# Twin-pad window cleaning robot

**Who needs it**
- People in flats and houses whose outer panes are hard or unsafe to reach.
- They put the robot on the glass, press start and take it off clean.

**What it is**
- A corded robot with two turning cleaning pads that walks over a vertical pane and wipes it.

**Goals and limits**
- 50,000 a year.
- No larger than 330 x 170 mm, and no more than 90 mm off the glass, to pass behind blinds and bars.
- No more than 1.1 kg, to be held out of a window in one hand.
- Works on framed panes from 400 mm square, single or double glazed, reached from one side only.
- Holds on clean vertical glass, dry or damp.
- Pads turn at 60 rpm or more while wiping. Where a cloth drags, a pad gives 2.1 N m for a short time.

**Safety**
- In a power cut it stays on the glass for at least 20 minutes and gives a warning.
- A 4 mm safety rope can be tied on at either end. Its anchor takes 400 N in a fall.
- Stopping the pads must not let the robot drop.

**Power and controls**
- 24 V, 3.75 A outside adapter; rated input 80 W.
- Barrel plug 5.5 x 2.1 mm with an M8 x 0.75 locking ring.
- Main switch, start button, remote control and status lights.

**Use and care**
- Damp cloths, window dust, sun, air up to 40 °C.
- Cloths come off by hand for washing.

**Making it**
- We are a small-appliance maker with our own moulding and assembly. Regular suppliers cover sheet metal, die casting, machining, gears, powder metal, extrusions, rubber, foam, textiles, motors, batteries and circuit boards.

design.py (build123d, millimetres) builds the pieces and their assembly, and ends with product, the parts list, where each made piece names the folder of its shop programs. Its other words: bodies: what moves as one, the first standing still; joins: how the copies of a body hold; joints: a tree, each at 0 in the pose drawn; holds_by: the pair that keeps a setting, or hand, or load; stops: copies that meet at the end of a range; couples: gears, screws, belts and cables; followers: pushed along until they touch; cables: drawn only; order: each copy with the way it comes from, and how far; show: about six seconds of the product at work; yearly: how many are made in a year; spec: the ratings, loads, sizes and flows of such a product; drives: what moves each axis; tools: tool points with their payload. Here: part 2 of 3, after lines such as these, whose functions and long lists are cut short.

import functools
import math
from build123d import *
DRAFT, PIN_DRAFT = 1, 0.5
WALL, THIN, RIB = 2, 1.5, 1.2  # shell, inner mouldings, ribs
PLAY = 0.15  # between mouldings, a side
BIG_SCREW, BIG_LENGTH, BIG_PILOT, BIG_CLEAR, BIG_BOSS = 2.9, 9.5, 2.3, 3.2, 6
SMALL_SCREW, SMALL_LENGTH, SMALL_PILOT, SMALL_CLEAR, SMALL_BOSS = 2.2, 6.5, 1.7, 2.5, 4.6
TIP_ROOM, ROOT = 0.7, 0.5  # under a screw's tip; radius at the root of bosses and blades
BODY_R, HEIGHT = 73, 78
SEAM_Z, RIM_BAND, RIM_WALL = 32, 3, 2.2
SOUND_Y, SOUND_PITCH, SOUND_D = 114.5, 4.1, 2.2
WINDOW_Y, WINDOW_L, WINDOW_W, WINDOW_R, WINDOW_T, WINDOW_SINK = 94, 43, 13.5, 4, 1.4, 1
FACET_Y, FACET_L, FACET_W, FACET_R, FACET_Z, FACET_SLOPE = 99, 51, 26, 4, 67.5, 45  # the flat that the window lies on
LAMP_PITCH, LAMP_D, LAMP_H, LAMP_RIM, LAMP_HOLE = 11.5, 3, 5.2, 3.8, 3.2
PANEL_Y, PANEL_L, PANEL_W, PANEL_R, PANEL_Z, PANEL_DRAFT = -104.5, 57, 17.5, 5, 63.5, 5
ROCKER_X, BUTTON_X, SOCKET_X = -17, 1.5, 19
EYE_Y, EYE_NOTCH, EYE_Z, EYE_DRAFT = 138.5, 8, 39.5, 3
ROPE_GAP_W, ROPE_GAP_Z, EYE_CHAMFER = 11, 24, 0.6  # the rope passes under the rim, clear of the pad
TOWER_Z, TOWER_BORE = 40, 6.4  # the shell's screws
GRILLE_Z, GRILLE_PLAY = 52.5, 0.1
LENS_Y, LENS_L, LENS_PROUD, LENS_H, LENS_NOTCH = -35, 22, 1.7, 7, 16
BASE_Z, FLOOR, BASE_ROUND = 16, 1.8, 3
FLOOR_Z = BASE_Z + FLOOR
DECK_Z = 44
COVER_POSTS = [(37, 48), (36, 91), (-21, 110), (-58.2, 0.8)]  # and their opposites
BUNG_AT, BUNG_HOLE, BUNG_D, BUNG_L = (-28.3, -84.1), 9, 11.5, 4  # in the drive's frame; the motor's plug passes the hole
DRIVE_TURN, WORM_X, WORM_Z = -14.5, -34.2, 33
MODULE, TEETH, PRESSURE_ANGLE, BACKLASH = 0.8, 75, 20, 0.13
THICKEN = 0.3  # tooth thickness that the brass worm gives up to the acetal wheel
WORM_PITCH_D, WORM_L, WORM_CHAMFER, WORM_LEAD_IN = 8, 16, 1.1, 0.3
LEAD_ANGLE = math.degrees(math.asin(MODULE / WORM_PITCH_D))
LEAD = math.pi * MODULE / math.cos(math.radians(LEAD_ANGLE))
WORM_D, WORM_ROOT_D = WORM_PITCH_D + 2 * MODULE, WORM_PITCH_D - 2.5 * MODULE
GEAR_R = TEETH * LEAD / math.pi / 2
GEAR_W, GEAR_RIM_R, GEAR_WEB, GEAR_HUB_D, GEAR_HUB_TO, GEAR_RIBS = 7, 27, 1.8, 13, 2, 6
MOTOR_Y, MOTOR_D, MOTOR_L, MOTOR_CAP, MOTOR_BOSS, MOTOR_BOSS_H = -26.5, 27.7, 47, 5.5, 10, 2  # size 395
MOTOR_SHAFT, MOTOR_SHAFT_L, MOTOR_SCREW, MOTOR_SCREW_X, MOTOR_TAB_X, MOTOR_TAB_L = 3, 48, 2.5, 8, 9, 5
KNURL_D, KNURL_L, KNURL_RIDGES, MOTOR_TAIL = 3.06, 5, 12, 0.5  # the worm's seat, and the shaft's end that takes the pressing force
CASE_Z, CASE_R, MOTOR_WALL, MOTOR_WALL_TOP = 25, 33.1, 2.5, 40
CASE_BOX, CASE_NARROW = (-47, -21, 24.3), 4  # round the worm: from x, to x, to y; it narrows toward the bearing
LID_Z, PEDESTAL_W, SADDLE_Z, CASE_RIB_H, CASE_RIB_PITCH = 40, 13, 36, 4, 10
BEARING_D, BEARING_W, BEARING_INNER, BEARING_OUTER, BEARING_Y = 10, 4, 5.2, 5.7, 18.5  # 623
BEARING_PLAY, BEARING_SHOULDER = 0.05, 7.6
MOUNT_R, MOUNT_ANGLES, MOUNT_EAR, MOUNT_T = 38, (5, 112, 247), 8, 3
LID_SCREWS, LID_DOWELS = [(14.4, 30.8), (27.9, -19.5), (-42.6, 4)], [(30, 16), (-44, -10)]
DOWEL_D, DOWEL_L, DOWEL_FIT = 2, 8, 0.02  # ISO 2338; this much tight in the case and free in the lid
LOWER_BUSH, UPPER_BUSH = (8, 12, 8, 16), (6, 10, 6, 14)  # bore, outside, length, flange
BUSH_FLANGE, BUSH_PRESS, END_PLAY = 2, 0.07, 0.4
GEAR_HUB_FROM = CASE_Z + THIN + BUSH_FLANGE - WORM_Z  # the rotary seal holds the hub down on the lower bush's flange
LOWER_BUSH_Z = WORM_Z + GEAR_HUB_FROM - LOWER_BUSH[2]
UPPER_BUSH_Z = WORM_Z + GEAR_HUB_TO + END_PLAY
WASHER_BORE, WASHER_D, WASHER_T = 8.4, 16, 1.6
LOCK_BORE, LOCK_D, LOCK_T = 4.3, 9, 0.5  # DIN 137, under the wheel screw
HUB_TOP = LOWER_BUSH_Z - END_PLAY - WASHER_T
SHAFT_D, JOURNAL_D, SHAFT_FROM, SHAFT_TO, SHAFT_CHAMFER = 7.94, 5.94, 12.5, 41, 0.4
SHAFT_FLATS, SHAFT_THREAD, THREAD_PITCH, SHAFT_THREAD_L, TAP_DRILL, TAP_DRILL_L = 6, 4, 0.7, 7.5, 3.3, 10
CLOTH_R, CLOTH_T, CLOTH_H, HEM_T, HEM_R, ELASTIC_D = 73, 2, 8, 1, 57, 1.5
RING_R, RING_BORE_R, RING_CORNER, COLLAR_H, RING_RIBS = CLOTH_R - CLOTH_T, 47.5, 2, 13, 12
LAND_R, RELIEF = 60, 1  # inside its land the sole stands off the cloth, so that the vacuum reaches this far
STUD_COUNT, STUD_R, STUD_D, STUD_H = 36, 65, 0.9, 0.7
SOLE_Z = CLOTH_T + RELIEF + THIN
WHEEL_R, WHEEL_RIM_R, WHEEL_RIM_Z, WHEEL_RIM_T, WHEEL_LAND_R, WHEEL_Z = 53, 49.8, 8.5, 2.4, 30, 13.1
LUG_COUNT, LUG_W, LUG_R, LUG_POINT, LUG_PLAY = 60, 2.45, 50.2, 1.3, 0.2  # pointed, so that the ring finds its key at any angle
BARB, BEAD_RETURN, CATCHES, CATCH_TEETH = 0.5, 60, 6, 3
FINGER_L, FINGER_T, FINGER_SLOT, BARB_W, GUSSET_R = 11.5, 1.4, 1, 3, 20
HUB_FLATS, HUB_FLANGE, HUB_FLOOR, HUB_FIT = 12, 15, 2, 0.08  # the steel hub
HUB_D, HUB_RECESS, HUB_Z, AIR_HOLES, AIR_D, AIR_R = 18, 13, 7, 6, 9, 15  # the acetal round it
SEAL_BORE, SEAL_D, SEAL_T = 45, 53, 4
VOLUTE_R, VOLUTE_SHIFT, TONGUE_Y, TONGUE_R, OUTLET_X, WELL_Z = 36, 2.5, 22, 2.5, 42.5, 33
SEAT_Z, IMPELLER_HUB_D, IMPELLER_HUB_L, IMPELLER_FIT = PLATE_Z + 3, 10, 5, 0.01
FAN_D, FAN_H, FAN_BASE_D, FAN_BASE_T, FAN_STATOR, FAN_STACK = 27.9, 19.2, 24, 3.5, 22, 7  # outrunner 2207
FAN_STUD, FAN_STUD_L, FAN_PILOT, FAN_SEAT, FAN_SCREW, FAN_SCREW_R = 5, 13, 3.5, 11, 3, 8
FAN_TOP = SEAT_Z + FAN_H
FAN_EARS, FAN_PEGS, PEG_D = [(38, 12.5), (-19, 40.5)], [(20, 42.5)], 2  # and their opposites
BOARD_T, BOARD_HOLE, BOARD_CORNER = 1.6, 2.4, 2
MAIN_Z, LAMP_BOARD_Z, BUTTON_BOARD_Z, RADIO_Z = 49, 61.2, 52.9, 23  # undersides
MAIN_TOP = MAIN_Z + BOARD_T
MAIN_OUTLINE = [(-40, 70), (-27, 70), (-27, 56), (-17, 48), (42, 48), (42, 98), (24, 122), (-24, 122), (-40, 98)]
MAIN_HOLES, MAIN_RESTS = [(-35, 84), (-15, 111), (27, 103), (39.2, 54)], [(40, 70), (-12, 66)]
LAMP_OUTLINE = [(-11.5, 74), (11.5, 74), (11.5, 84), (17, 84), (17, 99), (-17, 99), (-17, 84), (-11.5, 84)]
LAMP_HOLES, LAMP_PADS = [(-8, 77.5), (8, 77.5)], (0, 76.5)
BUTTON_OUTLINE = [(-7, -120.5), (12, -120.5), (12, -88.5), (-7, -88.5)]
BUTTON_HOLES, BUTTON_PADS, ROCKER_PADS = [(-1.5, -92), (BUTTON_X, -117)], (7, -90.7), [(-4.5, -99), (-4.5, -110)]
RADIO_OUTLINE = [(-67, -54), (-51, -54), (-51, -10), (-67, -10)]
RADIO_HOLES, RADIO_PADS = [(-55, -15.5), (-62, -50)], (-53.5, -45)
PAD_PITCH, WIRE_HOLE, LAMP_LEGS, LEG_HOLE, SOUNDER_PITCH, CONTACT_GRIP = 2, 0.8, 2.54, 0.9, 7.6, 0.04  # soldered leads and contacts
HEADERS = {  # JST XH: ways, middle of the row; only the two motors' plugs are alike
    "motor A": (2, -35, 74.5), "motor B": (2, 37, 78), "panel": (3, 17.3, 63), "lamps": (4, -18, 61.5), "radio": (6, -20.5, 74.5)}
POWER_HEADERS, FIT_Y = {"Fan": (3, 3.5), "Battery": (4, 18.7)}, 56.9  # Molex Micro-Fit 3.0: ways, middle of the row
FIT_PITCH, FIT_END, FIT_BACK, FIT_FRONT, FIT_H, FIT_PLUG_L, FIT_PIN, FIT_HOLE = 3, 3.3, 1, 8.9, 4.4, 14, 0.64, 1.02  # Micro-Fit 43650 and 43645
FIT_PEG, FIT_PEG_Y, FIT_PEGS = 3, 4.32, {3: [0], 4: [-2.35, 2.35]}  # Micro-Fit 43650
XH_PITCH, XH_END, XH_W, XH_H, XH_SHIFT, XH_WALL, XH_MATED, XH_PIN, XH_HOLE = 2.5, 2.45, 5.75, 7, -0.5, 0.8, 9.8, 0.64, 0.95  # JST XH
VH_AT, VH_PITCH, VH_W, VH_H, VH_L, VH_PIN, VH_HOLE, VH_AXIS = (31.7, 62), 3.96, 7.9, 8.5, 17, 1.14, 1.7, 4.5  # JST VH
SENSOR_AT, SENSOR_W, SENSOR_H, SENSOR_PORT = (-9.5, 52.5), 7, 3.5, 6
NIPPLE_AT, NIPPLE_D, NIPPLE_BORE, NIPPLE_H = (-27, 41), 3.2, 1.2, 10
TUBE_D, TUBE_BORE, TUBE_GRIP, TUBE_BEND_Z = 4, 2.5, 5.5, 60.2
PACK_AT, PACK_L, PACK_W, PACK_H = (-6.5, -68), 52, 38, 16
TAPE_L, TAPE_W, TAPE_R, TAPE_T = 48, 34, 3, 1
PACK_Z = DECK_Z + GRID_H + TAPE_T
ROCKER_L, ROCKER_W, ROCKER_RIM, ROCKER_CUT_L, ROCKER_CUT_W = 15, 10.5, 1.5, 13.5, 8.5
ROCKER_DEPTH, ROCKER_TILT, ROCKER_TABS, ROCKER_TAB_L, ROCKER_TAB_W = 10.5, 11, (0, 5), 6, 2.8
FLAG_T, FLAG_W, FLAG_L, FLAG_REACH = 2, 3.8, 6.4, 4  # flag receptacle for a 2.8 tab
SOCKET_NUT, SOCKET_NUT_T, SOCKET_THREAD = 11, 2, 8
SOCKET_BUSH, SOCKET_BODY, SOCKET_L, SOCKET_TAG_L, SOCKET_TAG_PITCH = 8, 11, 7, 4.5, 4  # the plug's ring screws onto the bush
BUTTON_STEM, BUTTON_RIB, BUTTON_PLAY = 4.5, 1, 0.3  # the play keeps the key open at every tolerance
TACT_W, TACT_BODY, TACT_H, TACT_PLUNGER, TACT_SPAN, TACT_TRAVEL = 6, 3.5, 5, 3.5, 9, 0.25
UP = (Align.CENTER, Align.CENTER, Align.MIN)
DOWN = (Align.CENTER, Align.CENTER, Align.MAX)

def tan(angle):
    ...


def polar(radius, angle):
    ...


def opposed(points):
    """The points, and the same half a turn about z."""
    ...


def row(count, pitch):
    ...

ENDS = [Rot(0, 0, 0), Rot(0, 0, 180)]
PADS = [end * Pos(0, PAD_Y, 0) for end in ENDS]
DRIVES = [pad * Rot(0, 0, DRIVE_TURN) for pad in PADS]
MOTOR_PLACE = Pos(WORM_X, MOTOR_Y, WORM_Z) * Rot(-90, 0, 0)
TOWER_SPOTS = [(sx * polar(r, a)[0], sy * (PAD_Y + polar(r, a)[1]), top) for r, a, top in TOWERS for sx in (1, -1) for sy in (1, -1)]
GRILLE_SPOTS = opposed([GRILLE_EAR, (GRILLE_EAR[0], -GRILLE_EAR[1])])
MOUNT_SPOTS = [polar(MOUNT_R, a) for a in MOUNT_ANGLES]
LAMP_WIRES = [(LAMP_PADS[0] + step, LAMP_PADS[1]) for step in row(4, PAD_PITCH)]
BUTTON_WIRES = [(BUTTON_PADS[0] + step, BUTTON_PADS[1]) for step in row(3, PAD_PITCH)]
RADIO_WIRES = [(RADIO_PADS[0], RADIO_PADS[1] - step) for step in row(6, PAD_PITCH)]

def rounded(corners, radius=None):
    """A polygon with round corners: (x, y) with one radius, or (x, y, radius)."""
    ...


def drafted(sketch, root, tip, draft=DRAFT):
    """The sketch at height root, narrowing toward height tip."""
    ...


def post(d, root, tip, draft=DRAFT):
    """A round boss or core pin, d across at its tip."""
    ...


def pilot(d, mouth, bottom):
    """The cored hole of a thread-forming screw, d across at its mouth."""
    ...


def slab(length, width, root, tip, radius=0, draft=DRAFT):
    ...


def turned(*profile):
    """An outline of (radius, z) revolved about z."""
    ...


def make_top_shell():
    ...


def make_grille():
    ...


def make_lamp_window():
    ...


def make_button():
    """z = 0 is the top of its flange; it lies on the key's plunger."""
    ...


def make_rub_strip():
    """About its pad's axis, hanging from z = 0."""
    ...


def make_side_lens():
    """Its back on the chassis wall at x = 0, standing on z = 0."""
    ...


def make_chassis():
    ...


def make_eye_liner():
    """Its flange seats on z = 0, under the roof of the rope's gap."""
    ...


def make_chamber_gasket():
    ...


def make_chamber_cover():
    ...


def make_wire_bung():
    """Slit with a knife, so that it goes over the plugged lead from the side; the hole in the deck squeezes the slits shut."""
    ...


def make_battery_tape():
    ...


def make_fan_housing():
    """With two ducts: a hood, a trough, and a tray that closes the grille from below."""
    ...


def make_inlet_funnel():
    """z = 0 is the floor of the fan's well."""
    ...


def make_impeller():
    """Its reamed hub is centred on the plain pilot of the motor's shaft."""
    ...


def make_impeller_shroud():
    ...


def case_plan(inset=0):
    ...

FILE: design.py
def make_gear_case():
    (x0, x1, y1), top = CASE_BOX, CASE_Z + THIN
    with BuildPart() as case:
        with BuildSketch(Plane.XY.offset(CASE_Z)):
            add(case_plan())
            with Locations(*LID_SCREWS, *LID_DOWELS):
                Circle(SMALL_BOSS / 2 + 0.5)
            for angle in MOUNT_ANGLES:
                with Locations(Rot(0, 0, angle) * Pos(MOUNT_R - MOUNT_EAR / 2, 0)):
                    Rectangle(MOUNT_EAR, MOUNT_EAR)
        extrude(amount=THIN)
        with BuildSketch(Plane.XY.offset(top)):  # lip that keeps the grease in
            Circle(CASE_R - THIN - PLAY)
            Circle(CASE_R - THIN - PLAY - RIB, mode=Mode.SUBTRACT)
        extrude(amount=RIB)
        with Locations(*[(x, y, CASE_Z) for x, y in MOUNT_SPOTS]):
            Cylinder(MOUNT_EAR / 2 + 0.3, MOUNT_T, align=UP)
            Cylinder(BIG_BOSS / 2 + PLAY, 1, align=UP, mode=Mode.SUBTRACT)
            Cylinder(BIG_CLEAR / 2, MOUNT_T, align=UP, mode=Mode.SUBTRACT)
        with Locations(*[(x, y, CASE_Z) for x, y in LID_SCREWS]):
            Cylinder(SMALL_CLEAR / 2, THIN, align=UP, mode=Mode.SUBTRACT)
        with Locations(*LID_DOWELS):
            add(post(SMALL_BOSS, CASE_Z, top - DOWEL_L / 2))
            Cylinder((DOWEL_D - DOWEL_FIT) / 2, top, align=UP, mode=Mode.SUBTRACT)
        add(post(LOWER_BUSH[3], CASE_Z, LOWER_BUSH_Z))
        reach = MOUNT_R - BIG_BOSS / 2 - 0.6
        with Locations(*[Rot(0, 0, angle) * Pos(reach / 2, 0) for angle in MOUNT_ANGLES]):  # ribs from the bush to the ears
            add(slab(reach, THIN, CASE_Z, CASE_Z - CASE_RIB_H))
        with Locations((WORM_X, (MOTOR_Y + y1) / 2)), GridLocations(CASE_RIB_PITCH, 0, 2, 1):  # ribs under the worm
            add(slab(THIN, y1 - MOTOR_Y - 2, CASE_Z, CASE_Z - CASE_RIB_H))
        with Locations((0, 0, LOWER_BUSH_Z)):
            Cylinder((LOWER_BUSH[1] - BUSH_PRESS) / 2, LOWER_BUSH[2], align=UP, mode=Mode.SUBTRACT)
        with Locations(((x0 + x1) / 2, MOTOR_Y)):  # the motor's wall, square on its outer face
            wall = slab(x1 - x0, 2 * MOTOR_WALL, top, MOTOR_WALL_TOP, draft=PIN_DRAFT)
            add(wall.split(Plane.XZ, Keep.BOTTOM))
        with Locations((WORM_X, BEARING_Y)):  # the bearing's pocket takes the worm's thrust both ways
            add(slab(PEDESTAL_W, BEARING_W + 2 * (BEARING_PLAY + THIN), top, WORM_Z + BEARING_D / 2, draft=PIN_DRAFT))
        for width, length in ((BEARING_D + BEARING_PLAY, BEARING_W + 2 * BEARING_PLAY), (BEARING_SHOULDER, 2 * BEARING_W)):
            with BuildSketch(Plane.XZ.offset(-BEARING_Y)), Locations((WORM_X, WORM_Z + BEARING_D / 2)):
                SlotCenterToCenter(BEARING_D, width, rotation=90)
            extrude(amount=length / 2, both=True, mode=Mode.SUBTRACT)
        with BuildSketch(Plane.XZ.offset(-MOTOR_Y)), Locations((WORM_X, WORM_Z)):  # face of a 395 motor
            Circle(MOTOR_BOSS / 2 + 0.05)
            with GridLocations(2 * MOTOR_SCREW_X, 0, 2, 1):
                Circle(MOTOR_SCREW / 2 + 0.15)
        extrude(amount=-MOTOR_WALL, mode=Mode.SUBTRACT)
    return case.part


def lid_notch():
    """The side of the lid that the motor's wall closes."""
    return Pos(CASE_BOX[1] + PLAY - CASE_R, MOTOR_Y + MOTOR_WALL + PLAY - CASE_R) * slab(2 * CASE_R + 0.2, 2 * CASE_R + 0.2, LID_Z, CASE_Z + THIN, draft=PIN_DRAFT)


def make_gear_lid():
    foot, seat = CASE_Z + THIN, UPPER_BUSH_Z + BUSH_FLANGE
    with BuildPart() as lid:
        add(drafted(case_plan(), foot, LID_Z))
        add(drafted(case_plan(THIN), foot, LID_Z - THIN), mode=Mode.SUBTRACT)
        with Locations(*LID_SCREWS):
            add(post(SMALL_BOSS, foot, LID_Z, PIN_DRAFT))
            add(pilot(SMALL_PILOT, foot, LID_Z - THIN), mode=Mode.SUBTRACT)
        add(post(UPPER_BUSH[3], seat, UPPER_BUSH_Z + UPPER_BUSH[2]))
        Cylinder((UPPER_BUSH[1] - BUSH_PRESS) / 2, HEIGHT, align=UP, mode=Mode.SUBTRACT)
        with Locations(*LID_DOWELS):
            add(post(SMALL_BOSS, foot, LID_Z, PIN_DRAFT))
            Cylinder((DOWEL_D + DOWEL_FIT) / 2, LID_Z, align=UP, mode=Mode.SUBTRACT)
        with Locations((WORM_X, BEARING_Y)):  # a saddle holds the worm's bearing down and closes its shoulders
            add(slab(BEARING_SHOULDER - 2 * PLAY, BEARING_W + 2 * (BEARING_PLAY + THIN), LID_Z - THIN, SADDLE_Z, draft=PIN_DRAFT))
        with Locations(Location((WORM_X, BEARING_Y, WORM_Z), (90, 0, 0))):
            Cylinder(BEARING_D / 2 + BEARING_PLAY, BEARING_W + 2 * BEARING_PLAY, mode=Mode.SUBTRACT)
            Cylinder(BEARING_SHOULDER / 2, 2 * BEARING_W, mode=Mode.SUBTRACT)
        add(lid_notch(), mode=Mode.SUBTRACT)
    return lid.part


def make_worm():
    """Single start, right hand, along z. Its +z end goes first: it slides along the plain shaft and is pressed only over the knurl."""
    root, over = LEAD / 2 + THICKEN - 2.5 * MODULE * tan(PRESSURE_ANGLE), WORM_D / 2 + 0.1
    mouth, turns = root + 2 * (over - WORM_ROOT_D / 2) * tan(PRESSURE_ANGLE), math.ceil(WORM_L / 2 / LEAD)
    with BuildSketch(Plane.XZ) as gap:
        Polygon((WORM_ROOT_D / 2, -root / 2), (over, -mouth / 2), (over, mouth / 2), (WORM_ROOT_D / 2, root / 2), align=None)
    with BuildPart() as turn:
        sweep(gap.sketch, Edge.make_helix(LEAD, LEAD, WORM_PITCH_D / 2), is_frenet=True)
    with BuildPart() as worm:
        Cylinder(WORM_D / 2, WORM_L, rotation=(0, 0, 90))
        chamfer(worm.edges().filter_by(GeomType.CIRCLE), WORM_CHAMFER)
        for k in range(-turns - 1, turns + 1):
            with Locations((0, 0, k * LEAD)):
                add(turn.part, mode=Mode.SUBTRACT)
        with Locations((0, 0, WORM_L / 2)):
            CounterSinkHole(MOTOR_SHAFT / 2, MOTOR_SHAFT / 2 + WORM_LEAD_IN, counter_sink_angle=90)
    return worm.part


def worm_wheel_blank():
    """As moulded on its shaft; z = 0 is the middle of the rim."""
    r, h = GEAR_R + MODULE, GEAR_W / 2
    lean, hub, bore = h * tan(DRAFT), GEAR_HUB_D / 2, SHAFT_D / 2
    with BuildPart() as blank:
        add(turned((bore, GEAR_HUB_FROM), (hub, GEAR_HUB_FROM), (hub + lean, -GEAR_WEB / 2), (GEAR_RIM_R - lean, -GEAR_WEB / 2), (GEAR_RIM_R, -h),
                   (r - lean, -h), (r, 0), (r - lean, h), (GEAR_RIM_R, h), (GEAR_RIM_R - lean, GEAR_WEB / 2), (hub, GEAR_WEB / 2),
                   (hub, GEAR_HUB_TO), (bore, GEAR_HUB_TO)))
        with PolarLocations((hub + GEAR_RIM_R) / 2, GEAR_RIBS), Locations((0, 0, -GEAR_WEB / 2)):
            Box(GEAR_RIM_R - hub + 1, RIB, WALL, align=DOWN)
    return blank.part


def make_worm_wheel():
    """Helical, right hand, at the worm's lead angle."""
    pressure = math.atan(tan(PRESSURE_ANGLE) / math.cos(math.radians(LEAD_ANGLE)))
    base, root, tip = GEAR_R * math.cos(pressure), GEAR_R - 1.25 * MODULE, GEAR_R + MODULE

    def flank(r, side):
        roll = math.acos(base / r)
        half = (LEAD / 2 + THICKEN - BACKLASH) / (2 * GEAR_R) + math.tan(pressure) - pressure - math.tan(roll) + roll
        return polar(r, 180 / TEETH + side * (180 / TEETH - math.degrees(half)))

    twist = math.degrees(GEAR_W * tan(LEAD_ANGLE) / GEAR_R)
    with BuildSketch() as section:
        with BuildLine():
            for side in (1, -1):
                ThreePointArc(*[flank(r, side) for r in (root, GEAR_R, tip + 0.1)])
            for r in (root, tip + 0.1):
                Line(flank(r, 1), flank(r, -1))
        make_face()
    with BuildPart() as gap:
        loft([Pos(0, 0, s * GEAR_W) * Rot(0, 0, s * twist) * section.face() for s in (-0.55, 0.55)], ruled=True)
    with BuildPart() as wheel:
        add(worm_wheel_blank())
        with PolarLocations(0, TEETH):
            add(gap.part, mode=Mode.SUBTRACT)
    return wheel.part


def make_pad_shaft():
    """z = 0 is the middle of the worm wheel, which is moulded on a straight knurl."""
    low, high, c = SHAFT_FROM - WORM_Z, SHAFT_TO - WORM_Z, SHAFT_CHAMFER
    with BuildPart() as shaft:
        add(turned((0, low), (SHAFT_D / 2 - c, low), (SHAFT_D / 2, low + c), (SHAFT_D / 2, GEAR_HUB_TO), (JOURNAL_D / 2, GEAR_HUB_TO),
                   (JOURNAL_D / 2, high - c), (JOURNAL_D / 2 - c, high), (0, high)))
        with Locations((0, 0, low)):
            Cylinder(SHAFT_THREAD / 2, SHAFT_THREAD_L, align=UP, mode=Mode.SUBTRACT)  # M4
            add(turned((0, 0), (TAP_DRILL / 2, 0), (TAP_DRILL / 2, TAP_DRILL_L), (0, TAP_DRILL_L + 0.3 * TAP_DRILL)), mode=Mode.SUBTRACT)
            with GridLocations(0, SHAFT_FLATS + 2, 1, 2):
                Box(SHAFT_D, 2, HUB_TOP + END_PLAY - SHAFT_FROM, align=UP, mode=Mode.SUBTRACT)
    return shaft.part


# ---------------------------------------------------------------- pad

def make_wheel_hub():
    """Sintered. Its socket takes the shaft's flats, and the screw clamps its floor on the shaft's end."""
    floor = SHAFT_FROM - HUB_FLOOR
    with BuildPart() as hub:
        with BuildSketch(Plane.XY.offset(floor)):
            RegularPolygon(HUB_FLATS / 2, 6, major_radius=False)
            fillet(vertices(), ROOT)
        extrude(amount=HUB_TOP - floor)
        with Locations((0, 0, floor)):
            Cylinder(HUB_FLANGE / 2, THIN, align=UP)
        with BuildSketch(Plane.XY.offset(SHAFT_FROM)):
            Circle((SHAFT_D + HUB_FIT) / 2)
            Rectangle(HUB_FLATS, SHAFT_FLATS + HUB_FIT, mode=Mode.INTERSECT)
        extrude(amount=HUB_TOP - SHAFT_FROM, mode=Mode.SUBTRACT)
        Hole(SHAFT_THREAD / 2 + 0.25)
    return hub.part


def hub_room():
    """The steel hub with its socket and hole filled."""
    with BuildPart() as room:
        add(make_wheel_hub())
        with Locations((0, 0, HUB_TOP)):
            Cylinder(HUB_FLATS / 2 - 1, HUB_TOP - SHAFT_FROM + HUB_FLOOR, align=DOWN)
    return room.part


def lug(inner, outer, root, tip):
    """A pointed key tooth along x."""
    flank, half = tip + math.copysign(LUG_POINT, root - tip), LUG_W / 2
    lean = abs(flank - root) * tan(DRAFT)
    with BuildPart() as tooth:
        with BuildSketch(Plane.YZ.offset(inner)):
            Polygon((-half, root), (half, root), (half - lean, flank), (0, tip), (lean - half, flank), align=None)
            fillet(vertices().sort_by_distance((0, tip, 0))[0], 0.2)
        extrude(amount=outer - inner, dir=(1, 0, 0))
        with Locations(((inner + outer) / 2, 0)):
            add(slab(outer - inner, 2 * LUG_W, root, tip), mode=Mode.INTERSECT)
    return tooth.part


def make_cleaning_wheel():
    """Moulded round its steel hub. The skirt seats on the ring's sole, inside the fingers' slots."""
    hub, under, rim_top, skirt = HUB_D / 2, WHEEL_Z - THIN, WHEEL_RIM_Z + WHEEL_RIM_T, WHEEL_RIM_R - THIN
    rim, floor = WHEEL_R - BARB - PLAY, SHAFT_FROM - HUB_FLOOR
    with BuildPart() as wheel:
        add(turned((0, floor), (HUB_RECESS / 2, floor), (HUB_RECESS / 2 + 0.1, HUB_Z), (hub - 0.1, HUB_Z), (hub, under), (WHEEL_LAND_R, under),
                   (skirt - 0.1, rim_top - THIN), (skirt, SOLE_Z), (WHEEL_RIM_R - 0.1, SOLE_Z), (WHEEL_RIM_R, WHEEL_RIM_Z), (rim, WHEEL_RIM_Z), (rim, rim_top),
                   (skirt, rim_top), (WHEEL_LAND_R, WHEEL_Z), (hub, WHEEL_Z), (hub - 0.1, HUB_TOP), (0, HUB_TOP)))
        with BuildPart(mode=Mode.PRIVATE) as ribs:
            with PolarLocations((hub + skirt) / 2, AIR_HOLES):
                add(slab(skirt - hub + 1, RIB, under, HUB_Z, draft=PIN_DRAFT))
                add(slab(skirt - hub + 1, RIB, WHEEL_Z, HUB_TOP, draft=PIN_DRAFT))
            add(turned((0, HUB_Z + 0.2), (WHEEL_RIM_R, HUB_Z + 0.2), (WHEEL_RIM_R, rim_top - 1), (WHEEL_LAND_R, WHEEL_Z - 0.5), (GUSSET_R, WHEEL_Z - 0.5),
                       (GUSSET_R, WHEEL_Z + 1), (hub + 2, HUB_TOP - 0.5), (0, HUB_TOP - 0.5)), mode=Mode.INTERSECT)
        add(ribs.part)
        with BuildPart(mode=Mode.PRIVATE) as barbs:  # pairs of spring fingers in the rim catch under the ring's bead
            with PolarLocations(rim, CATCHES, 180 / CATCHES):
                Box(4 * BARB, 2 * BARB_W + FINGER_SLOT, WHEEL_Z, align=UP)
            add(turned((rim - RIB / 2, WHEEL_RIM_Z), (rim, WHEEL_RIM_Z), (WHEEL_R, WHEEL_RIM_Z + 2 * BARB), (WHEEL_R, rim_top), (rim - RIB / 2, rim_top)), mode=Mode.INTERSECT)
        add(barbs.part)
        slot_r, half = rim - FINGER_T - FINGER_SLOT / 2, math.degrees(FINGER_L / rim)
        with BuildSketch(), PolarLocations(0, CATCHES, 180 / CATCHES):
            SlotArc(Edge.make_circle(slot_r, start_angle=-half, end_angle=half), FINGER_SLOT)
            with Locations((slot_r + WALL, 0)):
                Rectangle(2 * WALL, FINGER_SLOT)
        extrude(amount=WHEEL_Z, mode=Mode.SUBTRACT)
        with PolarLocations(0, CATCHES), Locations(*[Rot(0, 0, a) for a in row(CATCH_TEETH, 360 / LUG_COUNT)]):  # teeth between the ring's lugs
            add(lug(WHEEL_RIM_R - 0.5, rim - 0.05, WHEEL_RIM_Z, SOLE_Z + LUG_PLAY))
        with PolarLocations(AIR_R, AIR_HOLES, 180 / AIR_HOLES):
            Cylinder(AIR_D / 2, HUB_TOP, align=UP, mode=Mode.SUBTRACT)
        add(hub_room(), mode=Mode.SUBTRACT)
    return wheel.part


def make_rotary_seal():
    """Soft PTFE-faced foam, about 10 kPa as fitted; drawn at its free thickness."""
    with BuildPart() as seal:
        with BuildSketch():
            Circle(SEAL_D / 2)
            Circle(SEAL_BORE / 2, mode=Mode.SUBTRACT)
        extrude(amount=SEAL_T)
    return seal.part


def make_cloth_ring():
    bore, catch, floor = WHEEL_R + 0.1, WHEEL_RIM_Z + WHEEL_RIM_T + 0.05, CLOTH_T + THIN
    bead = catch + (bore - WHEEL_R + BARB) / tan(BEAD_RETURN)
    with BuildPart() as ring:
        add(turned((RING_BORE_R, CLOTH_T + RELIEF), (LAND_R - RELIEF, CLOTH_T + RELIEF), (LAND_R, CLOTH_T), (RING_R - 0.1, CLOTH_T), (RING_R, CLOTH_H),
                   (RING_R - THIN + 0.1, CLOTH_H), (RING_R - THIN - 0.1, floor), (LAND_R + 0.6, floor), (LAND_R + 0.6 - RELIEF, SOLE_Z),
                   (bore + THIN + 0.15, SOLE_Z), (bore + THIN, COLLAR_H), (bore + 0.3, COLLAR_H), (WHEEL_R - BARB, bead + 0.4),
                   (WHEEL_R - BARB, bead), (bore, catch), (bore - 0.12, SOLE_Z), (RING_BORE_R, SOLE_Z)))
        fillet(ring.edges().group_by(Axis.Z)[0].filter_by(GeomType.CIRCLE).sort_by(SortBy.RADIUS)[-1], RING_CORNER)
        with PolarLocations((bore + RING_R) / 2, RING_RIBS):  # ribs carry the hem
            add(slab(RING_R - bore - THIN, RIB, floor, CLOTH_H))
        with PolarLocations(STUD_R, STUD_COUNT):  # studs bite into the cloth and drive it
            add(post(STUD_D, CLOTH_T, CLOTH_T - STUD_H, 15))
        with PolarLocations(0, LUG_COUNT, 180 / LUG_COUNT):  # lugs take the torque
            add(lug(LUG_R, bore + 0.6, SOLE_Z, WHEEL_RIM_Z - LUG_PLAY))
    return ring.part


def cloth_former(grow=0):
    """The ring's outside, which the cloth is stretched over."""
    with BuildPart() as former:
        with Locations((0, 0, CLOTH_T - grow)):
            Cylinder(RING_R - PLAY + grow * (1 + PLAY / CLOTH_T), CLOTH_H - CLOTH_T + grow, align=UP)
        fillet(former.edges().group_by(Axis.Z)[0], RING_CORNER + grow)
    return former.part


def make_cloth():
    with BuildPart() as cloth:
        add(cloth_former(CLOTH_T))
        add(cloth_former(), mode=Mode.SUBTRACT)
    return cloth.part


def make_cloth_hem():
    with BuildPart() as hem:
        with BuildSketch():
            Circle(CLOTH_R)
            Circle(HEM_R, mode=Mode.SUBTRACT)
        extrude(amount=HEM_T)
    return hem.part


def make_cloth_elastic():
    """Sewn to the hem's edge, it gathers the bonnet over the ring."""
    with BuildPart() as cord:
        Torus(HEM_R - ELASTIC_D / 2 + 0.05, ELASTIC_D / 2)
    return cord.part


# ---------------------------------------------------------------- boards, underside at z = 0

def board(outline, holes, *drills):
    """drills: (diameter, places)."""
    with BuildPart() as plate:
        with BuildSketch():
            add(rounded(outline, BOARD_CORNER))
            for d, places in ((BOARD_HOLE, holes), *drills):
                with Locations(*places):
                    Circle(d / 2, mode=Mode.SUBTRACT)
        extrude(amount=BOARD_T)
    return plate.part


def make_main_board():
    return board(MAIN_OUTLINE, MAIN_HOLES, (XH_HOLE, [(x + step, y) for ways, x, y in HEADERS.values() for step in row(ways, XH_PITCH)]),
                 (FIT_HOLE, [(x + step, FIT_Y) for ways, x in POWER_HEADERS.values() for step in row(ways, FIT_PITCH)]),
                 (FIT_PEG, [(x + step, FIT_Y - FIT_PEG_Y) for ways, x in POWER_HEADERS.values() for step in FIT_PEGS[ways]]),
                 (VH_HOLE, [(VH_AT[0] + step, VH_AT[1]) for step in row(2, VH_PITCH)]), (1, [(x, SOUND_Y) for x in row(2, SOUNDER_PITCH)]))


def make_lamp_board():
    return board(LAMP_OUTLINE, LAMP_HOLES, (WIRE_HOLE, LAMP_WIRES), (LEG_HOLE, [(x + step, WINDOW_Y) for x in row(3, LAMP_PITCH) for step in row(2, LAMP_LEGS)]))


def make_button_board():
    return board(BUTTON_OUTLINE, BUTTON_HOLES, (WIRE_HOLE, BUTTON_WIRES + ROCKER_PADS))


def make_radio_board():
    return board(RADIO_OUTLINE, RADIO_HOLES, (WIRE_HOLE, RADIO_WIRES))


# ---------------------------------------------------------------- bought parts

def pan_screw(d, length, head, height, pointed=False):
    """Cross-recessed pan head; the head bears on z = 0."""
    tip, point = (0.1 * d, 0.8 * d) if pointed else (0.38 * d, 0.12 * d)
    with BuildPart() as screw:
        add(turned((0, -length), (tip, -length), (d / 2, point - length), (d / 2, 0), (head / 2, 0), (head / 2, height), (0, height)))
        fillet(screw.edges().group_by(Axis.Z)[-1], 0.5 * height)
        with Locations((0, 0, height)), PolarLocations(0, 2, angular_range=180):
            Box(0.5 * head, 0.13 * head, height, mode=Mode.SUBTRACT)
    return screw.part


def cap_screw(d, length, head):
    """Hexagon socket head, d high; the head bears on z = 0."""
    with BuildPart() as screw:
        Cylinder(d / 2, length, align=DOWN)
        Cylinder(head / 2, d, align=UP)
        chamfer(screw.edges().group_by(Axis.Z)[0] + screw.edges().group_by(Axis.Z)[-1], 0.1 * d)
        with BuildSketch(Plane.XY.offset(d)):
            RegularPolygon(0.4 * d, 6, major_radius=False)
        extrude(amount=-0.55 * d, mode=Mode.SUBTRACT)
    return screw.part


def make_dowel():
    with BuildPart() as dowel:
        Cylinder(DOWEL_D / 2, DOWEL_L, align=UP)
        chamfer(dowel.edges().filter_by(GeomType.CIRCLE), 0.2)
    return dowel.part


def make_bush(bore, outside, length, flange):
    """Sintered bronze. The flange seats on z = 0, its body below."""
    with BuildPart() as bush:
        with Locations((0, 0, BUSH_FLANGE - length)):
            Cylinder(outside / 2, length, align=UP)
        Cylinder(flange / 2, BUSH_FLANGE, align=UP)
        Cylinder(bore / 2, 3 * length, mode=Mode.SUBTRACT)
        rims = bush.edges().filter_by(GeomType.CIRCLE).group_by(Axis.Z)
        chamfer(rims[0] + rims[-1], 0.4 if bore > 6 else 0.3)
    return bush.part


def make_inner_ring():
    with BuildPart() as ring:
        Cylinder(BEARING_INNER / 2, BEARING_W, align=UP)
        Hole(MOTOR_SHAFT / 2)
    return ring.part


def make_outer_ring():
    """With the balls and shields."""
    with BuildPart() as ring:
        Cylinder(BEARING_D / 2, BEARING_W, align=UP)
        chamfer(ring.edges().filter_by(GeomType.CIRCLE), 0.3)
        Hole(BEARING_OUTER / 2)
    return ring.part


def make_washer(bore, outside, thickness):
    with BuildPart() as washer:
        Cylinder(outside / 2, thickness, align=UP)
        Hole(bore / 2)
    return washer.part


def make_drive_motor():
    """The face on z = 0, the can toward -z."""
    with BuildPart() as motor:
        Cylinder(MOTOR_D / 2, MOTOR_L - MOTOR_CAP, align=DOWN)
        fillet(motor.edges().group_by(Axis.Z)[-1], 0.9)
        with Locations((0, 0, -MOTOR_L)):
            Cylinder(MOTOR_D / 2 - 0.5, MOTOR_CAP, align=UP)
            Cylinder(MOTOR_BOSS / 2, MOTOR_BOSS_H, align=DOWN)
            with GridLocations(2 * MOTOR_TAB_X, 0, 2, 1):
                Box(0.4, 2.8, MOTOR_TAB_L, align=DOWN)
        Cylinder(MOTOR_BOSS / 2, MOTOR_BOSS_H, align=UP)
        Hole(MOTOR_SHAFT / 2 + 0.02)
        with GridLocations(2 * MOTOR_SCREW_X, 0, 2, 1):
            Cylinder(MOTOR_SCREW / 2, 4, align=DOWN, mode=Mode.SUBTRACT)
    return motor.part


def make_drive_motor_shaft():
    with BuildPart() as shaft:
        with Locations((0, 0, MOTOR_SHAFT_L)):
            Cylinder(MOTOR_SHAFT / 2, MOTOR_SHAFT_L + MOTOR_L + MOTOR_BOSS_H + MOTOR_TAIL, align=DOWN)
        chamfer(shaft.edges().group_by(Axis.Z)[-1], 0.3)
        with BuildSketch(Plane.XY.offset(-MOTOR_Y - WORM_L / 2 + 2 * WORM_LEAD_IN)):  # straight knurl
            Circle(KNURL_D / 2)
            with PolarLocations(KNURL_D / 2, KNURL_RIDGES):
                Circle(0.3, mode=Mode.SUBTRACT)
        extrude(amount=KNURL_L)
    return shaft.part


def make_fan_motor_base():
    with BuildPart() as base:
        with BuildSketch():
            Circle(FAN_BASE_D / 2)
            with PolarLocations(FAN_BASE_D / 2, 4, 45):
                Circle(FAN_BASE_D * 0.17, mode=Mode.SUBTRACT)
        extrude(amount=FAN_BASE_T)
        Cylinder(FAN_STATOR * 0.2, FAN_H - 3, align=UP)  # tube with the two ball bearings
        with PolarLocations(FAN_SCREW_R, 4):
            Cylinder(FAN_SCREW / 2, FAN_BASE_T, align=UP, mode=Mode.SUBTRACT)
        Hole(FAN_STATOR * 0.1 + 0.1)
    return base.part


def make_fan_motor_windings():
    with BuildPart() as stator:
        with Locations((0, 0, (FAN_BASE_T + FAN_H - 2.6) / 2)):
            Cylinder(FAN_STATOR / 2, FAN_STACK)
            Cylinder(FAN_STATOR / 2 - 1, FAN_H - 3.4 - FAN_BASE_T)
            Cylinder(FAN_STATOR * 0.2, FAN_H, mode=Mode.SUBTRACT)
            with PolarLocations(FAN_STATOR * 0.42, 12):
                Box(FAN_STATOR * 0.3, FAN_STATOR * 0.04, FAN_H, mode=Mode.SUBTRACT)
    return stator.part


def make_fan_motor_bell():
    with BuildPart() as bell:
        add(turned((0, 0.5), (FAN_STATOR * 0.1, 0.5), (FAN_STATOR * 0.1, FAN_H - 2.5), (FAN_STATOR / 2 + 0.25, FAN_H - 2.5),
                   (FAN_STATOR / 2 + 0.25, FAN_BASE_T + 0.5), (FAN_D / 2, FAN_BASE_T + 0.5), (FAN_D / 2, FAN_H - 1.6), (FAN_D / 2 - 0.6, FAN_H - 1),
                   (FAN_SEAT / 2, FAN_H - 1), (FAN_SEAT / 2, FAN_H), (FAN_STUD / 2, FAN_H), (FAN_STUD / 2, FAN_H + FAN_STUD_L), (0, FAN_H + FAN_STUD_L)))
        with BuildSketch(Plane.XY.offset(FAN_H - 2.5)), PolarLocations((FAN_SEAT + FAN_STATOR) / 4 + 0.3, 6, 30):
            RectangleRounded((FAN_STATOR - FAN_SEAT) / 2 - 0.6, FAN_STATOR * 0.22, 0.9)
        extrude(amount=1.5, mode=Mode.SUBTRACT)
    return bell.part


def hex_nut(thread, flats, height, collar=0):
    with BuildPart() as nut:
        with BuildSketch():
            RegularPolygon(flats / 2, 6, major_radius=False)
        extrude(amount=height)
        if collar:
            Cylinder(flats / 2 - 0.3, height + collar, align=UP)
        Hole(thread / 2)
    return nut.part


def make_rocker_housing():
    end = ROCKER_CUT_L / 2 - 0.2
    with BuildPart() as housing:
        Box(ROCKER_L, ROCKER_W, ROCKER_RIM, align=UP)
        fillet(housing.edges().filter_by(Axis.Z), 1)
        chamfer(housing.faces().sort_by(Axis.Z)[-1].edges(), 0.5)
        Box(ROCKER_CUT_L - 0.3, ROCKER_CUT_W - 0.3, ROCKER_DEPTH, align=DOWN)
        with BuildSketch(Plane.XZ):  # snap wedges
            Polygon((end, -WALL + 0.2), (end, -ROCKER_DEPTH * 0.65), (end + 0.75, -WALL - 0.4), align=None)
            mirror(about=Plane.YZ)
        extrude(amount=ROCKER_CUT_W * 0.22, both=True)
        with Locations((0, 0, -4)):
            Box(ROCKER_CUT_L - 2.3, ROCKER_CUT_W - 1.7, ROCKER_L, align=UP, mode=Mode.SUBTRACT)
        with Locations(Location((0, 0, ROCKER_RIM / 2), (90, 0, 0))):
            Cylinder(0.65, ROCKER_CUT_W - 0.8, mode=Mode.SUBTRACT)
        with Locations(*[(x, 0, -ROCKER_DEPTH) for x in ROCKER_TABS]):
            Box(0.8, ROCKER_TAB_W, ROCKER_TAB_L, align=DOWN)
    return housing.part


def make_rocker():
    r, top = ROCKER_CUT_L / 2 - 1.3, ROCKER_RIM / 2 + 0.3
    with BuildPart() as level:
        with BuildSketch(Plane.XZ):
            Circle(r)
            Polygon((0, top), (-r, top + r * tan(ROCKER_TILT)), (-r, -2), (r, -2), (r, top + r * tan(ROCKER_TILT)), align=None, mode=Mode.INTERSECT)
        extrude(amount=ROCKER_CUT_W / 2 - 1, both=True)
        Cylinder(0.6, ROCKER_CUT_W - 0.9, rotation=(90, 0, 0))
    with BuildPart() as rocker:
        with Locations(Location((0, 0, ROCKER_RIM / 2), (0, -ROCKER_TILT, 0))):
            add(level.part)
    return rocker.part


def make_flag():
    """Pushed up over a rocker's tab, whose tip is z = 0; the wire leaves toward +y."""
    with BuildPart() as flag:
        with Locations((0, 0, ROCKER_TAB_L - 1)):
            Box(FLAG_T, FLAG_W, FLAG_L, align=DOWN)
        Box(0.8 - CONTACT_GRIP, ROCKER_TAB_W + 0.1, ROCKER_TAB_L, align=UP, mode=Mode.SUBTRACT)
        with Locations(Location((0, FLAG_W / 2, ROCKER_TAB_L - FLAG_L - 0.3), (-90, 0, 0))):
            Cylinder(0.7, FLAG_REACH - FLAG_W / 2, align=UP)
    return flag.part

def make_power_socket():
    """For a 5.5 x 2.1 barrel plug with an M8 x 0.75 locking ring; the body seats on z = 0, under the panel."""
    with BuildPart() as socket:
        Cylinder(SOCKET_THREAD / 2, SOCKET_BUSH, align=UP)
        chamfer(socket.edges().group_by(Axis.Z)[-1], 0.4)
        Cylinder(SOCKET_BODY / 2, SOCKET_L, align=DOWN)
        with Locations((0, 0, SOCKET_BUSH - 9.5)):
            Cylinder(2.85, 9.5, align=UP, mode=Mode.SUBTRACT)
            Cylinder(1, 8, align=UP)
        with Locations((0, 0, -SOCKET_L)), GridLocations(SOCKET_TAG_PITCH, 0, 2, 1):
            Box(0.5, 2.4, SOCKET_TAG_L, align=DOWN)
    return socket.part


def make_socket_nut():
    with BuildPart() as nut:
        Cylinder(SOCKET_NUT / 2, SOCKET_NUT_T, align=UP)
        chamfer(nut.edges().group_by(Axis.Z)[-1], 0.3)
        Hole(SOCKET_THREAD / 2)
        with Locations((0, 0, SOCKET_NUT_T)):
            Box(1.2, SOCKET_NUT, 1.6, mode=Mode.SUBTRACT)
    return nut.part


def make_key_switch():
    with BuildPart() as body:
        Box(TACT_W, TACT_W, TACT_BODY, align=UP)
        with GridLocations(0, 4.5, 1, 2):
            Box(TACT_SPAN, 0.7, 0.3, align=UP)
        with Locations((0, 0, TACT_BODY)):
            Cylinder(TACT_PLUNGER / 2 + 0.1, 2 * (0.8 + TACT_TRAVEL), mode=Mode.SUBTRACT)
    return body.part


def make_key_plunger():
    with BuildPart() as plunger:
        with Locations((0, 0, TACT_H)):
            Cylinder(TACT_PLUNGER / 2, TACT_H - TACT_BODY + 0.8, align=DOWN)
    return plunger.part


def make_lamp():
    with BuildPart() as lamp:
        Cylinder(LAMP_D / 2, LAMP_H, align=UP)
        fillet(lamp.edges().group_by(Axis.Z)[-1], LAMP_D / 2 - 0.1)
        Cylinder(LAMP_RIM / 2, 1, align=UP)
        with GridLocations(LAMP_LEGS, 0, 2, 1):
            Box(0.5, 0.5, 4, align=DOWN)
    return lamp.part


def make_pressure_sensor():
    with BuildPart() as sensor:
        Box(SENSOR_W, SENSOR_W, SENSOR_H, align=UP)
        with GridLocations(0, 2.54, 1, 3):
            Box(SENSOR_W + 3, 0.8, 0.3, align=UP)
        with Locations((0, 0, SENSOR_H)):
            Cylinder(NIPPLE_D / 2, SENSOR_PORT, align=UP)
            Cylinder(NIPPLE_BORE / 2, SENSOR_PORT, align=UP, mode=Mode.SUBTRACT)
    return sensor.part


def make_pressure_tube():
    """From the nipple at x = 0 over to the sensor."""
    span, start = math.dist(SENSOR_AT, NIPPLE_AT), DECK_Z + NIPPLE_H - TUBE_GRIP
    with BuildPart() as tube:
        with BuildLine(Plane.XZ):
            Line((0, start), (0, TUBE_BEND_Z))
            ThreePointArc((0, TUBE_BEND_Z), (span / 2, TUBE_BEND_Z + span / 2), (span, TUBE_BEND_Z))
            Line((span, TUBE_BEND_Z), (span, MAIN_TOP + SENSOR_H + SENSOR_PORT - TUBE_GRIP))
        with BuildSketch(Plane.XY.offset(start)):
            Circle(TUBE_D / 2)
            Circle(TUBE_BORE / 2, mode=Mode.SUBTRACT)
        sweep()
    return tube.part


def make_battery():
    with BuildPart() as pack:
        Box(PACK_L, PACK_W, PACK_H, align=UP)
        fillet(pack.edges(), 2.5)
    return pack.part


def make_header(ways):
    length = (ways - 1) * XH_PITCH + 2 * XH_END
    with BuildPart() as header:
        with Locations((0, XH_SHIFT)):
            Box(length, XH_W, XH_H, align=UP)
            with Locations((0, 0, 2)):
                Box(length - 2 * XH_WALL, XH_W - 2 * XH_WALL, XH_H, align=UP, mode=Mode.SUBTRACT)
                with Locations((0, XH_W / 2)), GridLocations((ways - 1) * XH_PITCH, 0, 2, 1):  # keyways
                    Box(1.2, 3 * XH_WALL, XH_H, align=UP, mode=Mode.SUBTRACT)
        with Locations((0, 0, -3.4)), GridLocations(XH_PITCH, 0, ways, 1):
            Box(XH_PIN, XH_PIN, 9.4, align=UP)
    return header.part


def make_plug(ways):
    length = (ways - 1) * XH_PITCH + 2 * XH_END
    with BuildPart() as plug:
        with Locations((0, XH_SHIFT, 2)):
            Box(length - 2 * XH_WALL, XH_W - 2 * XH_WALL, XH_MATED - 2, align=UP)
            with Locations((0, XH_W / 2 - XH_WALL)), GridLocations((ways - 1) * XH_PITCH, 0, 2, 1):  # keys
                Box(1, XH_WALL, XH_MATED - 2, align=UP)
        with Locations((0, XH_SHIFT, XH_MATED)):
            Box(length, XH_W - 2 * XH_WALL, 1, align=DOWN)
        with GridLocations(XH_PITCH, 0, ways, 1):
            Box(XH_PIN - CONTACT_GRIP, XH_PIN, XH_H, align=UP, mode=Mode.SUBTRACT)
    return plug.part


def make_power_header(ways):
    """Side entry; its mouth faces -y."""
    with BuildPart() as header:
        with Locations((0, (FIT_BACK - FIT_FRONT) / 2)):
            Box((ways - 1) * FIT_PITCH + 2 * FIT_END, FIT_BACK + FIT_FRONT, FIT_H, align=UP)
        with Locations((0, 1.5 - FIT_FRONT, FIT_H)):  # catch of the latch
            Box(1.4, 2, 1.2, align=UP)
        with Locations(*[(x, -FIT_PEG_Y) for x in FIT_PEGS[ways]]):
            Cylinder(FIT_PEG / 2 - 0.05, 3.2, align=DOWN)
        with GridLocations(FIT_PITCH, 0, ways, 1):
            Box(FIT_PIN, FIT_PIN, 3.2, align=DOWN)
            with Locations((0, -FIT_FRONT, FIT_H / 2)):
                Box(FIT_PITCH - 0.4, FIT_PLUG_L, FIT_PITCH - 0.4, mode=Mode.SUBTRACT)
                with Locations((0, FIT_PLUG_L / 2)):
                    Box(FIT_PIN, FIT_PLUG_L / 2 - 1, FIT_PIN, align=(Align.CENTER, Align.MAX, Align.CENTER))
    return header.part


def make_power_plug(ways):
    with BuildPart() as plug:
        with Locations((0, -FIT_FRONT - FIT_PLUG_L / 4, FIT_H / 2)):
            Box(ways * FIT_PITCH + 0.8, FIT_PLUG_L / 2, FIT_H - 0.4)
        with Locations((0, -FIT_FRONT - 1.5, FIT_H + 1.3)):  # latch
            Box(3.4, 10, 1, align=UP)
            with Locations((0, -1.5)):
                Box(3.4, 1.5, 1.6, align=DOWN)
        with GridLocations(FIT_PITCH, 0, ways, 1), Locations((0, FIT_PLUG_L / 4 - FIT_FRONT - 0.1, FIT_H / 2)):
            Box(FIT_PITCH - 0.5, FIT_PLUG_L / 2, FIT_PITCH - 0.5)
            Box(FIT_PIN - CONTACT_GRIP, FIT_PLUG_L / 2, FIT_PIN, mode=Mode.SUBTRACT)
    return plug.part


def make_supply_header():
    """Side entry; its pins point to -y."""
    with BuildPart() as header:
        with Locations((0, -3.3)):
            Box(VH_W, 3.2, VH_H, align=UP)
        with GridLocations(VH_PITCH, 0, 2, 1):
            with Locations((0, 0, VH_AXIS + VH_PIN / 2)):
                Box(VH_PIN, VH_PIN, VH_AXIS + 4, align=DOWN)
            with Locations((0, -6, VH_AXIS)):
                Box(VH_PIN, 12, VH_PIN)
    return header.part


def make_supply_plug():
    with BuildPart() as plug:
        with Locations((0, -(VH_L + 4.9) / 2, VH_AXIS)):
            Box(VH_W, VH_L - 4.9, VH_H - 1.5)
        with Locations((0, -7, VH_H + 0.5)):  # latch, which also keys it
            Box(VH_W / 2, 11, 1)
        with Locations((0, -11.5, VH_H)):
            Box(VH_W / 2, 2, 2)
        with Locations((0, -6.5, VH_AXIS)), GridLocations(VH_PITCH, 0, 2, 1):
            Box(VH_PIN - CONTACT_GRIP, 13, VH_PIN, mode=Mode.SUBTRACT)
    return plug.part


# ---------------------------------------------------------------- assembly

OVER = Rot(180, 0, 0)
FAN_PLACE = Pos(0, 0, FAN_TOP) * OVER
BEARING_PLACE = MOTOR_PLACE * Pos(0, 0, BEARING_Y - BEARING_W / 2 - MOTOR_Y)
TUBE_PLACE = Location(NIPPLE_AT, math.degrees(math.atan2(SENSOR_AT[1] - NIPPLE_AT[1], SENSOR_AT[0] - NIPPLE_AT[0])))
FLAG_PLACES = [Pos(ROCKER_X + tab, PANEL_Y, PANEL_Z - ROCKER_DEPTH - ROCKER_TAB_L) * end for tab, end in zip(ROCKER_TABS[::-1], ENDS)]
POWER_PLACES = {name: Pos(x, FIT_Y, MAIN_TOP) for name, (_, x) in POWER_HEADERS.items()}
BUTTON_BOARD_TOP, LAMP_BOARD_TOP = BUTTON_BOARD_Z + BOARD_T, LAMP_BOARD_Z + BOARD_T


def header_places(ways):
    return [Pos(x, y, MAIN_TOP) for n, x, y in HEADERS.values() if n == ways]


if __name__ == "__main__":
    big_screw = pan_screw(BIG_SCREW, BIG_LENGTH, 5.5, 2.4, pointed=True)
    small_screw = pan_screw(SMALL_SCREW, SMALL_LENGTH, 4.2, 1.8, pointed=True)
    motor_screw, fan_screw, wheel_screw = cap_screw(MOTOR_SCREW, 5, 4.5), pan_screw(FAN_SCREW, 5, 5.6, 2.4), pan_screw(SHAFT_THREAD, 8, 8, 3.1)
    grille, strip, liner, seal, bung, lamp = make_grille(), make_rub_strip(), make_eye_liner(), make_rotary_seal(), make_wire_bung(), make_lamp()
    case, lid, motor, motor_shaft = make_gear_case(), make_gear_lid(), make_drive_motor(), make_drive_motor_shaft()
    worm, worm_wheel, shaft, washer = make_worm(), make_worm_wheel(), make_pad_shaft(), make_washer(WASHER_BORE, WASHER_D, WASHER_T)
    lower_bush, upper_bush, inner_ring, outer_ring = make_bush(*LOWER_BUSH), make_bush(*UPPER_BUSH), make_inner_ring(), make_outer_ring()
    wheel, ring, cloth, hem = make_cleaning_wheel(), make_cloth_ring(), make_cloth(), make_cloth_hem()
    lock_washer, hub, elastic, dowel, flag = make_washer(LOCK_BORE, LOCK_D, LOCK_T), make_wheel_hub(), make_cloth_elastic(), make_dowel(), make_flag()
    header, plug = ({ways: make(ways) for ways in (2, 3, 4, 6)} for make in (make_header, make_plug))
    assembly = Compound(children=[
        Location() * make_chassis(),  # Chassis-1
        Location() * make_top_shell(),  # Top shell-1
        *[end * grille for end in ENDS],  # Grille
        *[pad * Pos(0, 0, SEAM_Z) * strip for pad in PADS],  # Rub strip
        Pos(-BODY_R, LENS_Y, SEAM_Z - LENS_H) * make_side_lens(),  # Side lens-1
        Pos(0, WINDOW_Y, FACET_Z - WINDOW_SINK) * make_lamp_window(),  # Lamp window-1
        *[end * Pos(0, EYE_Y, ROPE_GAP_Z) * liner for end in ENDS],  # Eye liner
        Pos(BUTTON_X, PANEL_Y, PANEL_Z - WALL - BUTTON_PLAY) * make_button(),  # Button-1
        Pos(ROCKER_X, PANEL_Y, PANEL_Z) * make_rocker_housing(),  # Rocker switch-1
        Pos(ROCKER_X, PANEL_Y, PANEL_Z) * make_rocker(),  # Rocker-1
        *[place * flag for place in FLAG_PLACES],  # Tab receptacle
        Pos(SOCKET_X, PANEL_Y, PANEL_Z - WALL) * make_power_socket(),  # Power socket-1
        Pos(SOCKET_X, PANEL_Y, PANEL_Z) * make_socket_nut(),  # Socket nut-1
        Pos(0, 0, FLOOR_Z) * make_chamber_gasket(),  # Chamber gasket-1
        Location() * make_chamber_cover(),  # Chamber cover-1
        *[drive * Pos(*BUNG_AT, DECK_Z) * bung for drive in DRIVES],  # Wire bung
        Pos(0, 0, WELL_Z) * make_inlet_funnel(),  # Inlet funnel-1
        Location() * make_fan_housing(),  # Fan housing-1
        FAN_PLACE * make_fan_motor_base(),  # Fan motor base-1
        FAN_PLACE * make_fan_motor_windings(),  # Fan motor windings-1
        FAN_PLACE * make_fan_motor_bell(),  # Fan motor bell-1
        Location() * make_impeller(),  # Impeller-1
        Location() * make_impeller_shroud(),  # Impeller shroud-1
        Pos(0, 0, SEAT_Z - IMPELLER_HUB_L) * OVER * hex_nut(FAN_STUD, 8, 4.7, 1.5),  # Impeller nut-1
        *[drive * case for drive in DRIVES],  # Gear case
        *[drive * lid for drive in DRIVES],  # Gear lid
        *[drive * Pos(x, y, CASE_Z + THIN - DOWEL_L / 2) * dowel for drive in DRIVES for x, y in LID_DOWELS],  # Lid dowel
        *[drive * MOTOR_PLACE * motor for drive in DRIVES],  # Drive motor
        *[drive * MOTOR_PLACE * motor_shaft for drive in DRIVES],  # Drive motor shaft
        *[drive * MOTOR_PLACE * Pos(0, 0, -MOTOR_Y) * OVER * worm for drive in DRIVES],  # Worm
        *[drive * BEARING_PLACE * inner_ring for drive in DRIVES],  # Worm bearing inner
        *[drive * BEARING_PLACE * outer_ring for drive in DRIVES],  # Worm bearing outer
        *[drive * Pos(0, 0, WORM_Z) * Rot(0, 0, 180) * worm_wheel for drive in DRIVES],  # Worm wheel
        *[drive * Pos(0, 0, WORM_Z) * shaft for drive in DRIVES],  # Pad shaft
        *[drive * Pos(0, 0, CASE_Z + THIN) * lower_bush for drive in DRIVES],  # Lower bush
        *[drive * Pos(0, 0, UPPER_BUSH_Z + BUSH_FLANGE) * OVER * upper_bush for drive in DRIVES],  # Upper bush
        *[drive * Pos(0, 0, HUB_TOP) * washer for drive in DRIVES],  # Thrust washer
        *[pad * Pos(0, 0, BASE_Z - SEAL_T) * seal for pad in PADS],  # Rotary seal
        *[drive * wheel for drive in DRIVES],  # Cleaning wheel
        *[drive * hub for drive in DRIVES],  # Wheel hub
        *[drive * ring for drive in DRIVES],  # Cloth ring
        *[drive * cloth for drive in DRIVES],  # Cloth
        *[drive * Pos(0, 0, CLOTH_H) * hem for drive in DRIVES],  # Cloth hem
        *[drive * Pos(0, 0, CLOTH_H + ELASTIC_D / 2) * elastic for drive in DRIVES],  # Cloth elastic
        Pos(*PACK_AT, PACK_Z - TAPE_T) * make_battery_tape(),  # Battery tape-1
        Pos(*PACK_AT, PACK_Z) * make_battery(),  # Battery-1
        Pos(0, 0, MAIN_Z) * make_main_board(),  # Main board-1
        Pos(0, 0, LAMP_BOARD_Z) * make_lamp_board(),  # Lamp board-1
        Pos(0, 0, BUTTON_BOARD_Z) * make_button_board(),  # Button board-1
        Pos(0, 0, RADIO_Z) * make_radio_board(),  # Radio board-1
        Pos(-LAMP_PITCH, WINDOW_Y, LAMP_BOARD_TOP) * lamp,  # Red lamp-1
        Pos(0, WINDOW_Y, LAMP_BOARD_TOP) * lamp,  # Blue lamp-1
        Pos(LAMP_PITCH, WINDOW_Y, LAMP_BOARD_TOP) * lamp,  # Green lamp-1
        Pos(BUTTON_X, PANEL_Y, BUTTON_BOARD_TOP) * make_key_switch(),  # Key switch-1
        Pos(BUTTON_X, PANEL_Y, BUTTON_BOARD_TOP) * make_key_plunger(),  # Key plunger-1
        Pos(*SENSOR_AT, MAIN_TOP) * make_pressure_sensor(),  # Pressure sensor-1
        TUBE_PLACE * make_pressure_tube(),  # Pressure tube-1
        Pos(*VH_AT, MAIN_TOP) * make_supply_header(),  # Supply header-1
        Pos(*VH_AT, MAIN_TOP) * make_supply_plug(),  # Supply plug-1
        POWER_PLACES["Fan"] * make_power_header(POWER_HEADERS["Fan"][0]),  # Fan header-1
        POWER_PLACES["Fan"] * make_power_plug(POWER_HEADERS["Fan"][0]),  # Fan plug-1
        POWER_PLACES["Battery"] * make_power_header(POWER_HEADERS["Battery"][0]),  # Battery header-1
        POWER_PLACES["Battery"] * make_power_plug(POWER_HEADERS["Battery"][0]),  # Battery plug-1
        *[place * header[2] for place in header_places(2)],  # Two-way header
        *[place * header[3] for place in header_places(3)],  # Three-way header
        *[place * header[4] for place in header_places(4)],  # Four-way header
        *[place * header[6] for place in header_places(6)],  # Six-way header
        *[place * plug[2] for place in header_places(2)],  # Two-way plug
        *[place * plug[3] for place in header_places(3)],  # Three-way plug
        *[place * plug[4] for place in header_places(4)],  # Four-way plug
        *[place * plug[6] for place in header_places(6)],  # Six-way plug
        *[Pos(x, y, TOWER_Z - WALL) * OVER * big_screw for x, y, _ in TOWER_SPOTS],  # Shell screw
        *[Pos(x, y, DECK_Z) * big_screw for x, y in opposed(COVER_POSTS)],  # Cover screw
        *[drive * Pos(x, y, CASE_Z + MOUNT_T) * big_screw for drive in DRIVES for x, y in MOUNT_SPOTS],  # Drive screw
        *[drive * Pos(x, y, CASE_Z) * OVER * small_screw for drive in DRIVES for x, y in LID_SCREWS],  # Lid screw
        *[Pos(x, y, DECK_Z + THIN) * small_screw for x, y in opposed(FAN_EARS)],  # Fan screw
        *[Pos(x, y, GRILLE_Z) * OVER * small_screw for x, y in GRILLE_SPOTS],  # Grille screw
        *[Pos(x, y, MAIN_TOP) * small_screw for x, y in MAIN_HOLES],  # Main board screw
        *[Pos(x, y, RADIO_Z + BOARD_T) * small_screw for x, y in RADIO_HOLES],  # Radio board screw
        *[Pos(x, y, LAMP_BOARD_Z) * OVER * small_screw for x, y in LAMP_HOLES],  # Lamp board screw
        *[Pos(x, y, BUTTON_BOARD_Z) * OVER * small_screw for x, y in BUTTON_HOLES],  # Button board screw
        *[drive * MOTOR_PLACE * Pos(x, 0, MOTOR_WALL) * motor_screw for drive in DRIVES for x in row(2, 2 * MOTOR_SCREW_X)],  # Motor screw
        *[Pos(*polar(FAN_SCREW_R, a), FAN_TOP + WALL) * fan_screw for a in range(0, 360, 90)],  # Fan motor screw
        *[drive * Pos(0, 0, SHAFT_FROM - HUB_FLOOR) * OVER * lock_washer for drive in DRIVES],  # Lock washer
        *[drive * Pos(0, 0, SHAFT_FROM - HUB_FLOOR - LOCK_T) * OVER * wheel_screw for drive in DRIVES],  # Wheel screw
    ])


# ---------------------------------------------------------------- wiring

def lead(colours, d, *corners):
    """Wires side by side along corners (point, step from one wire to the next), bent at 3.4 diameters."""
    wires = []
    for colour, k in zip(colours, row(len(colours), 1)):
        points = [Vector(point) + Vector(step) * k for point, step in corners]
        ways = [(b - a).normalized() for a, b in zip(points, points[1:])]
        through = [(points[0], ways[0])]
        for point, before, after in zip(points[1:], ways, ways[1:]):
            reach = max(3.4 * d * tan(before.get_angle(after) / 2), 1.5)
            through += [(point - before * reach, before), (point + after * reach, after)]
        through.append((points[-1], ways[-1]))
        wires.append({"d": d, "finish": f"{colour} plastic", "through": [["body", [round(v, 2) for v in p], [round(v, 3) for v in w]] for p, w in through]})
    return wires


def across(pitch):
    return pitch, 0, 0


def into(name, height, way=1):
    """The last two corners of a lead: over its plug, and down into it."""
    _, x, y = HEADERS[name]
    return [((x, y + XH_SHIFT, z), across(way * XH_PITCH)) for z in (height, MAIN_TOP + XH_MATED)]


def into_power(name, back):
    """The last two corners of a lead: behind its side-entry plug, and into it."""
    rear = FIT_Y - FIT_FRONT - FIT_PLUG_L / 2
    return [((POWER_HEADERS[name][1], y, MAIN_TOP + FIT_H / 2), across(FIT_PITCH)) for y in (rear - back, rear)]
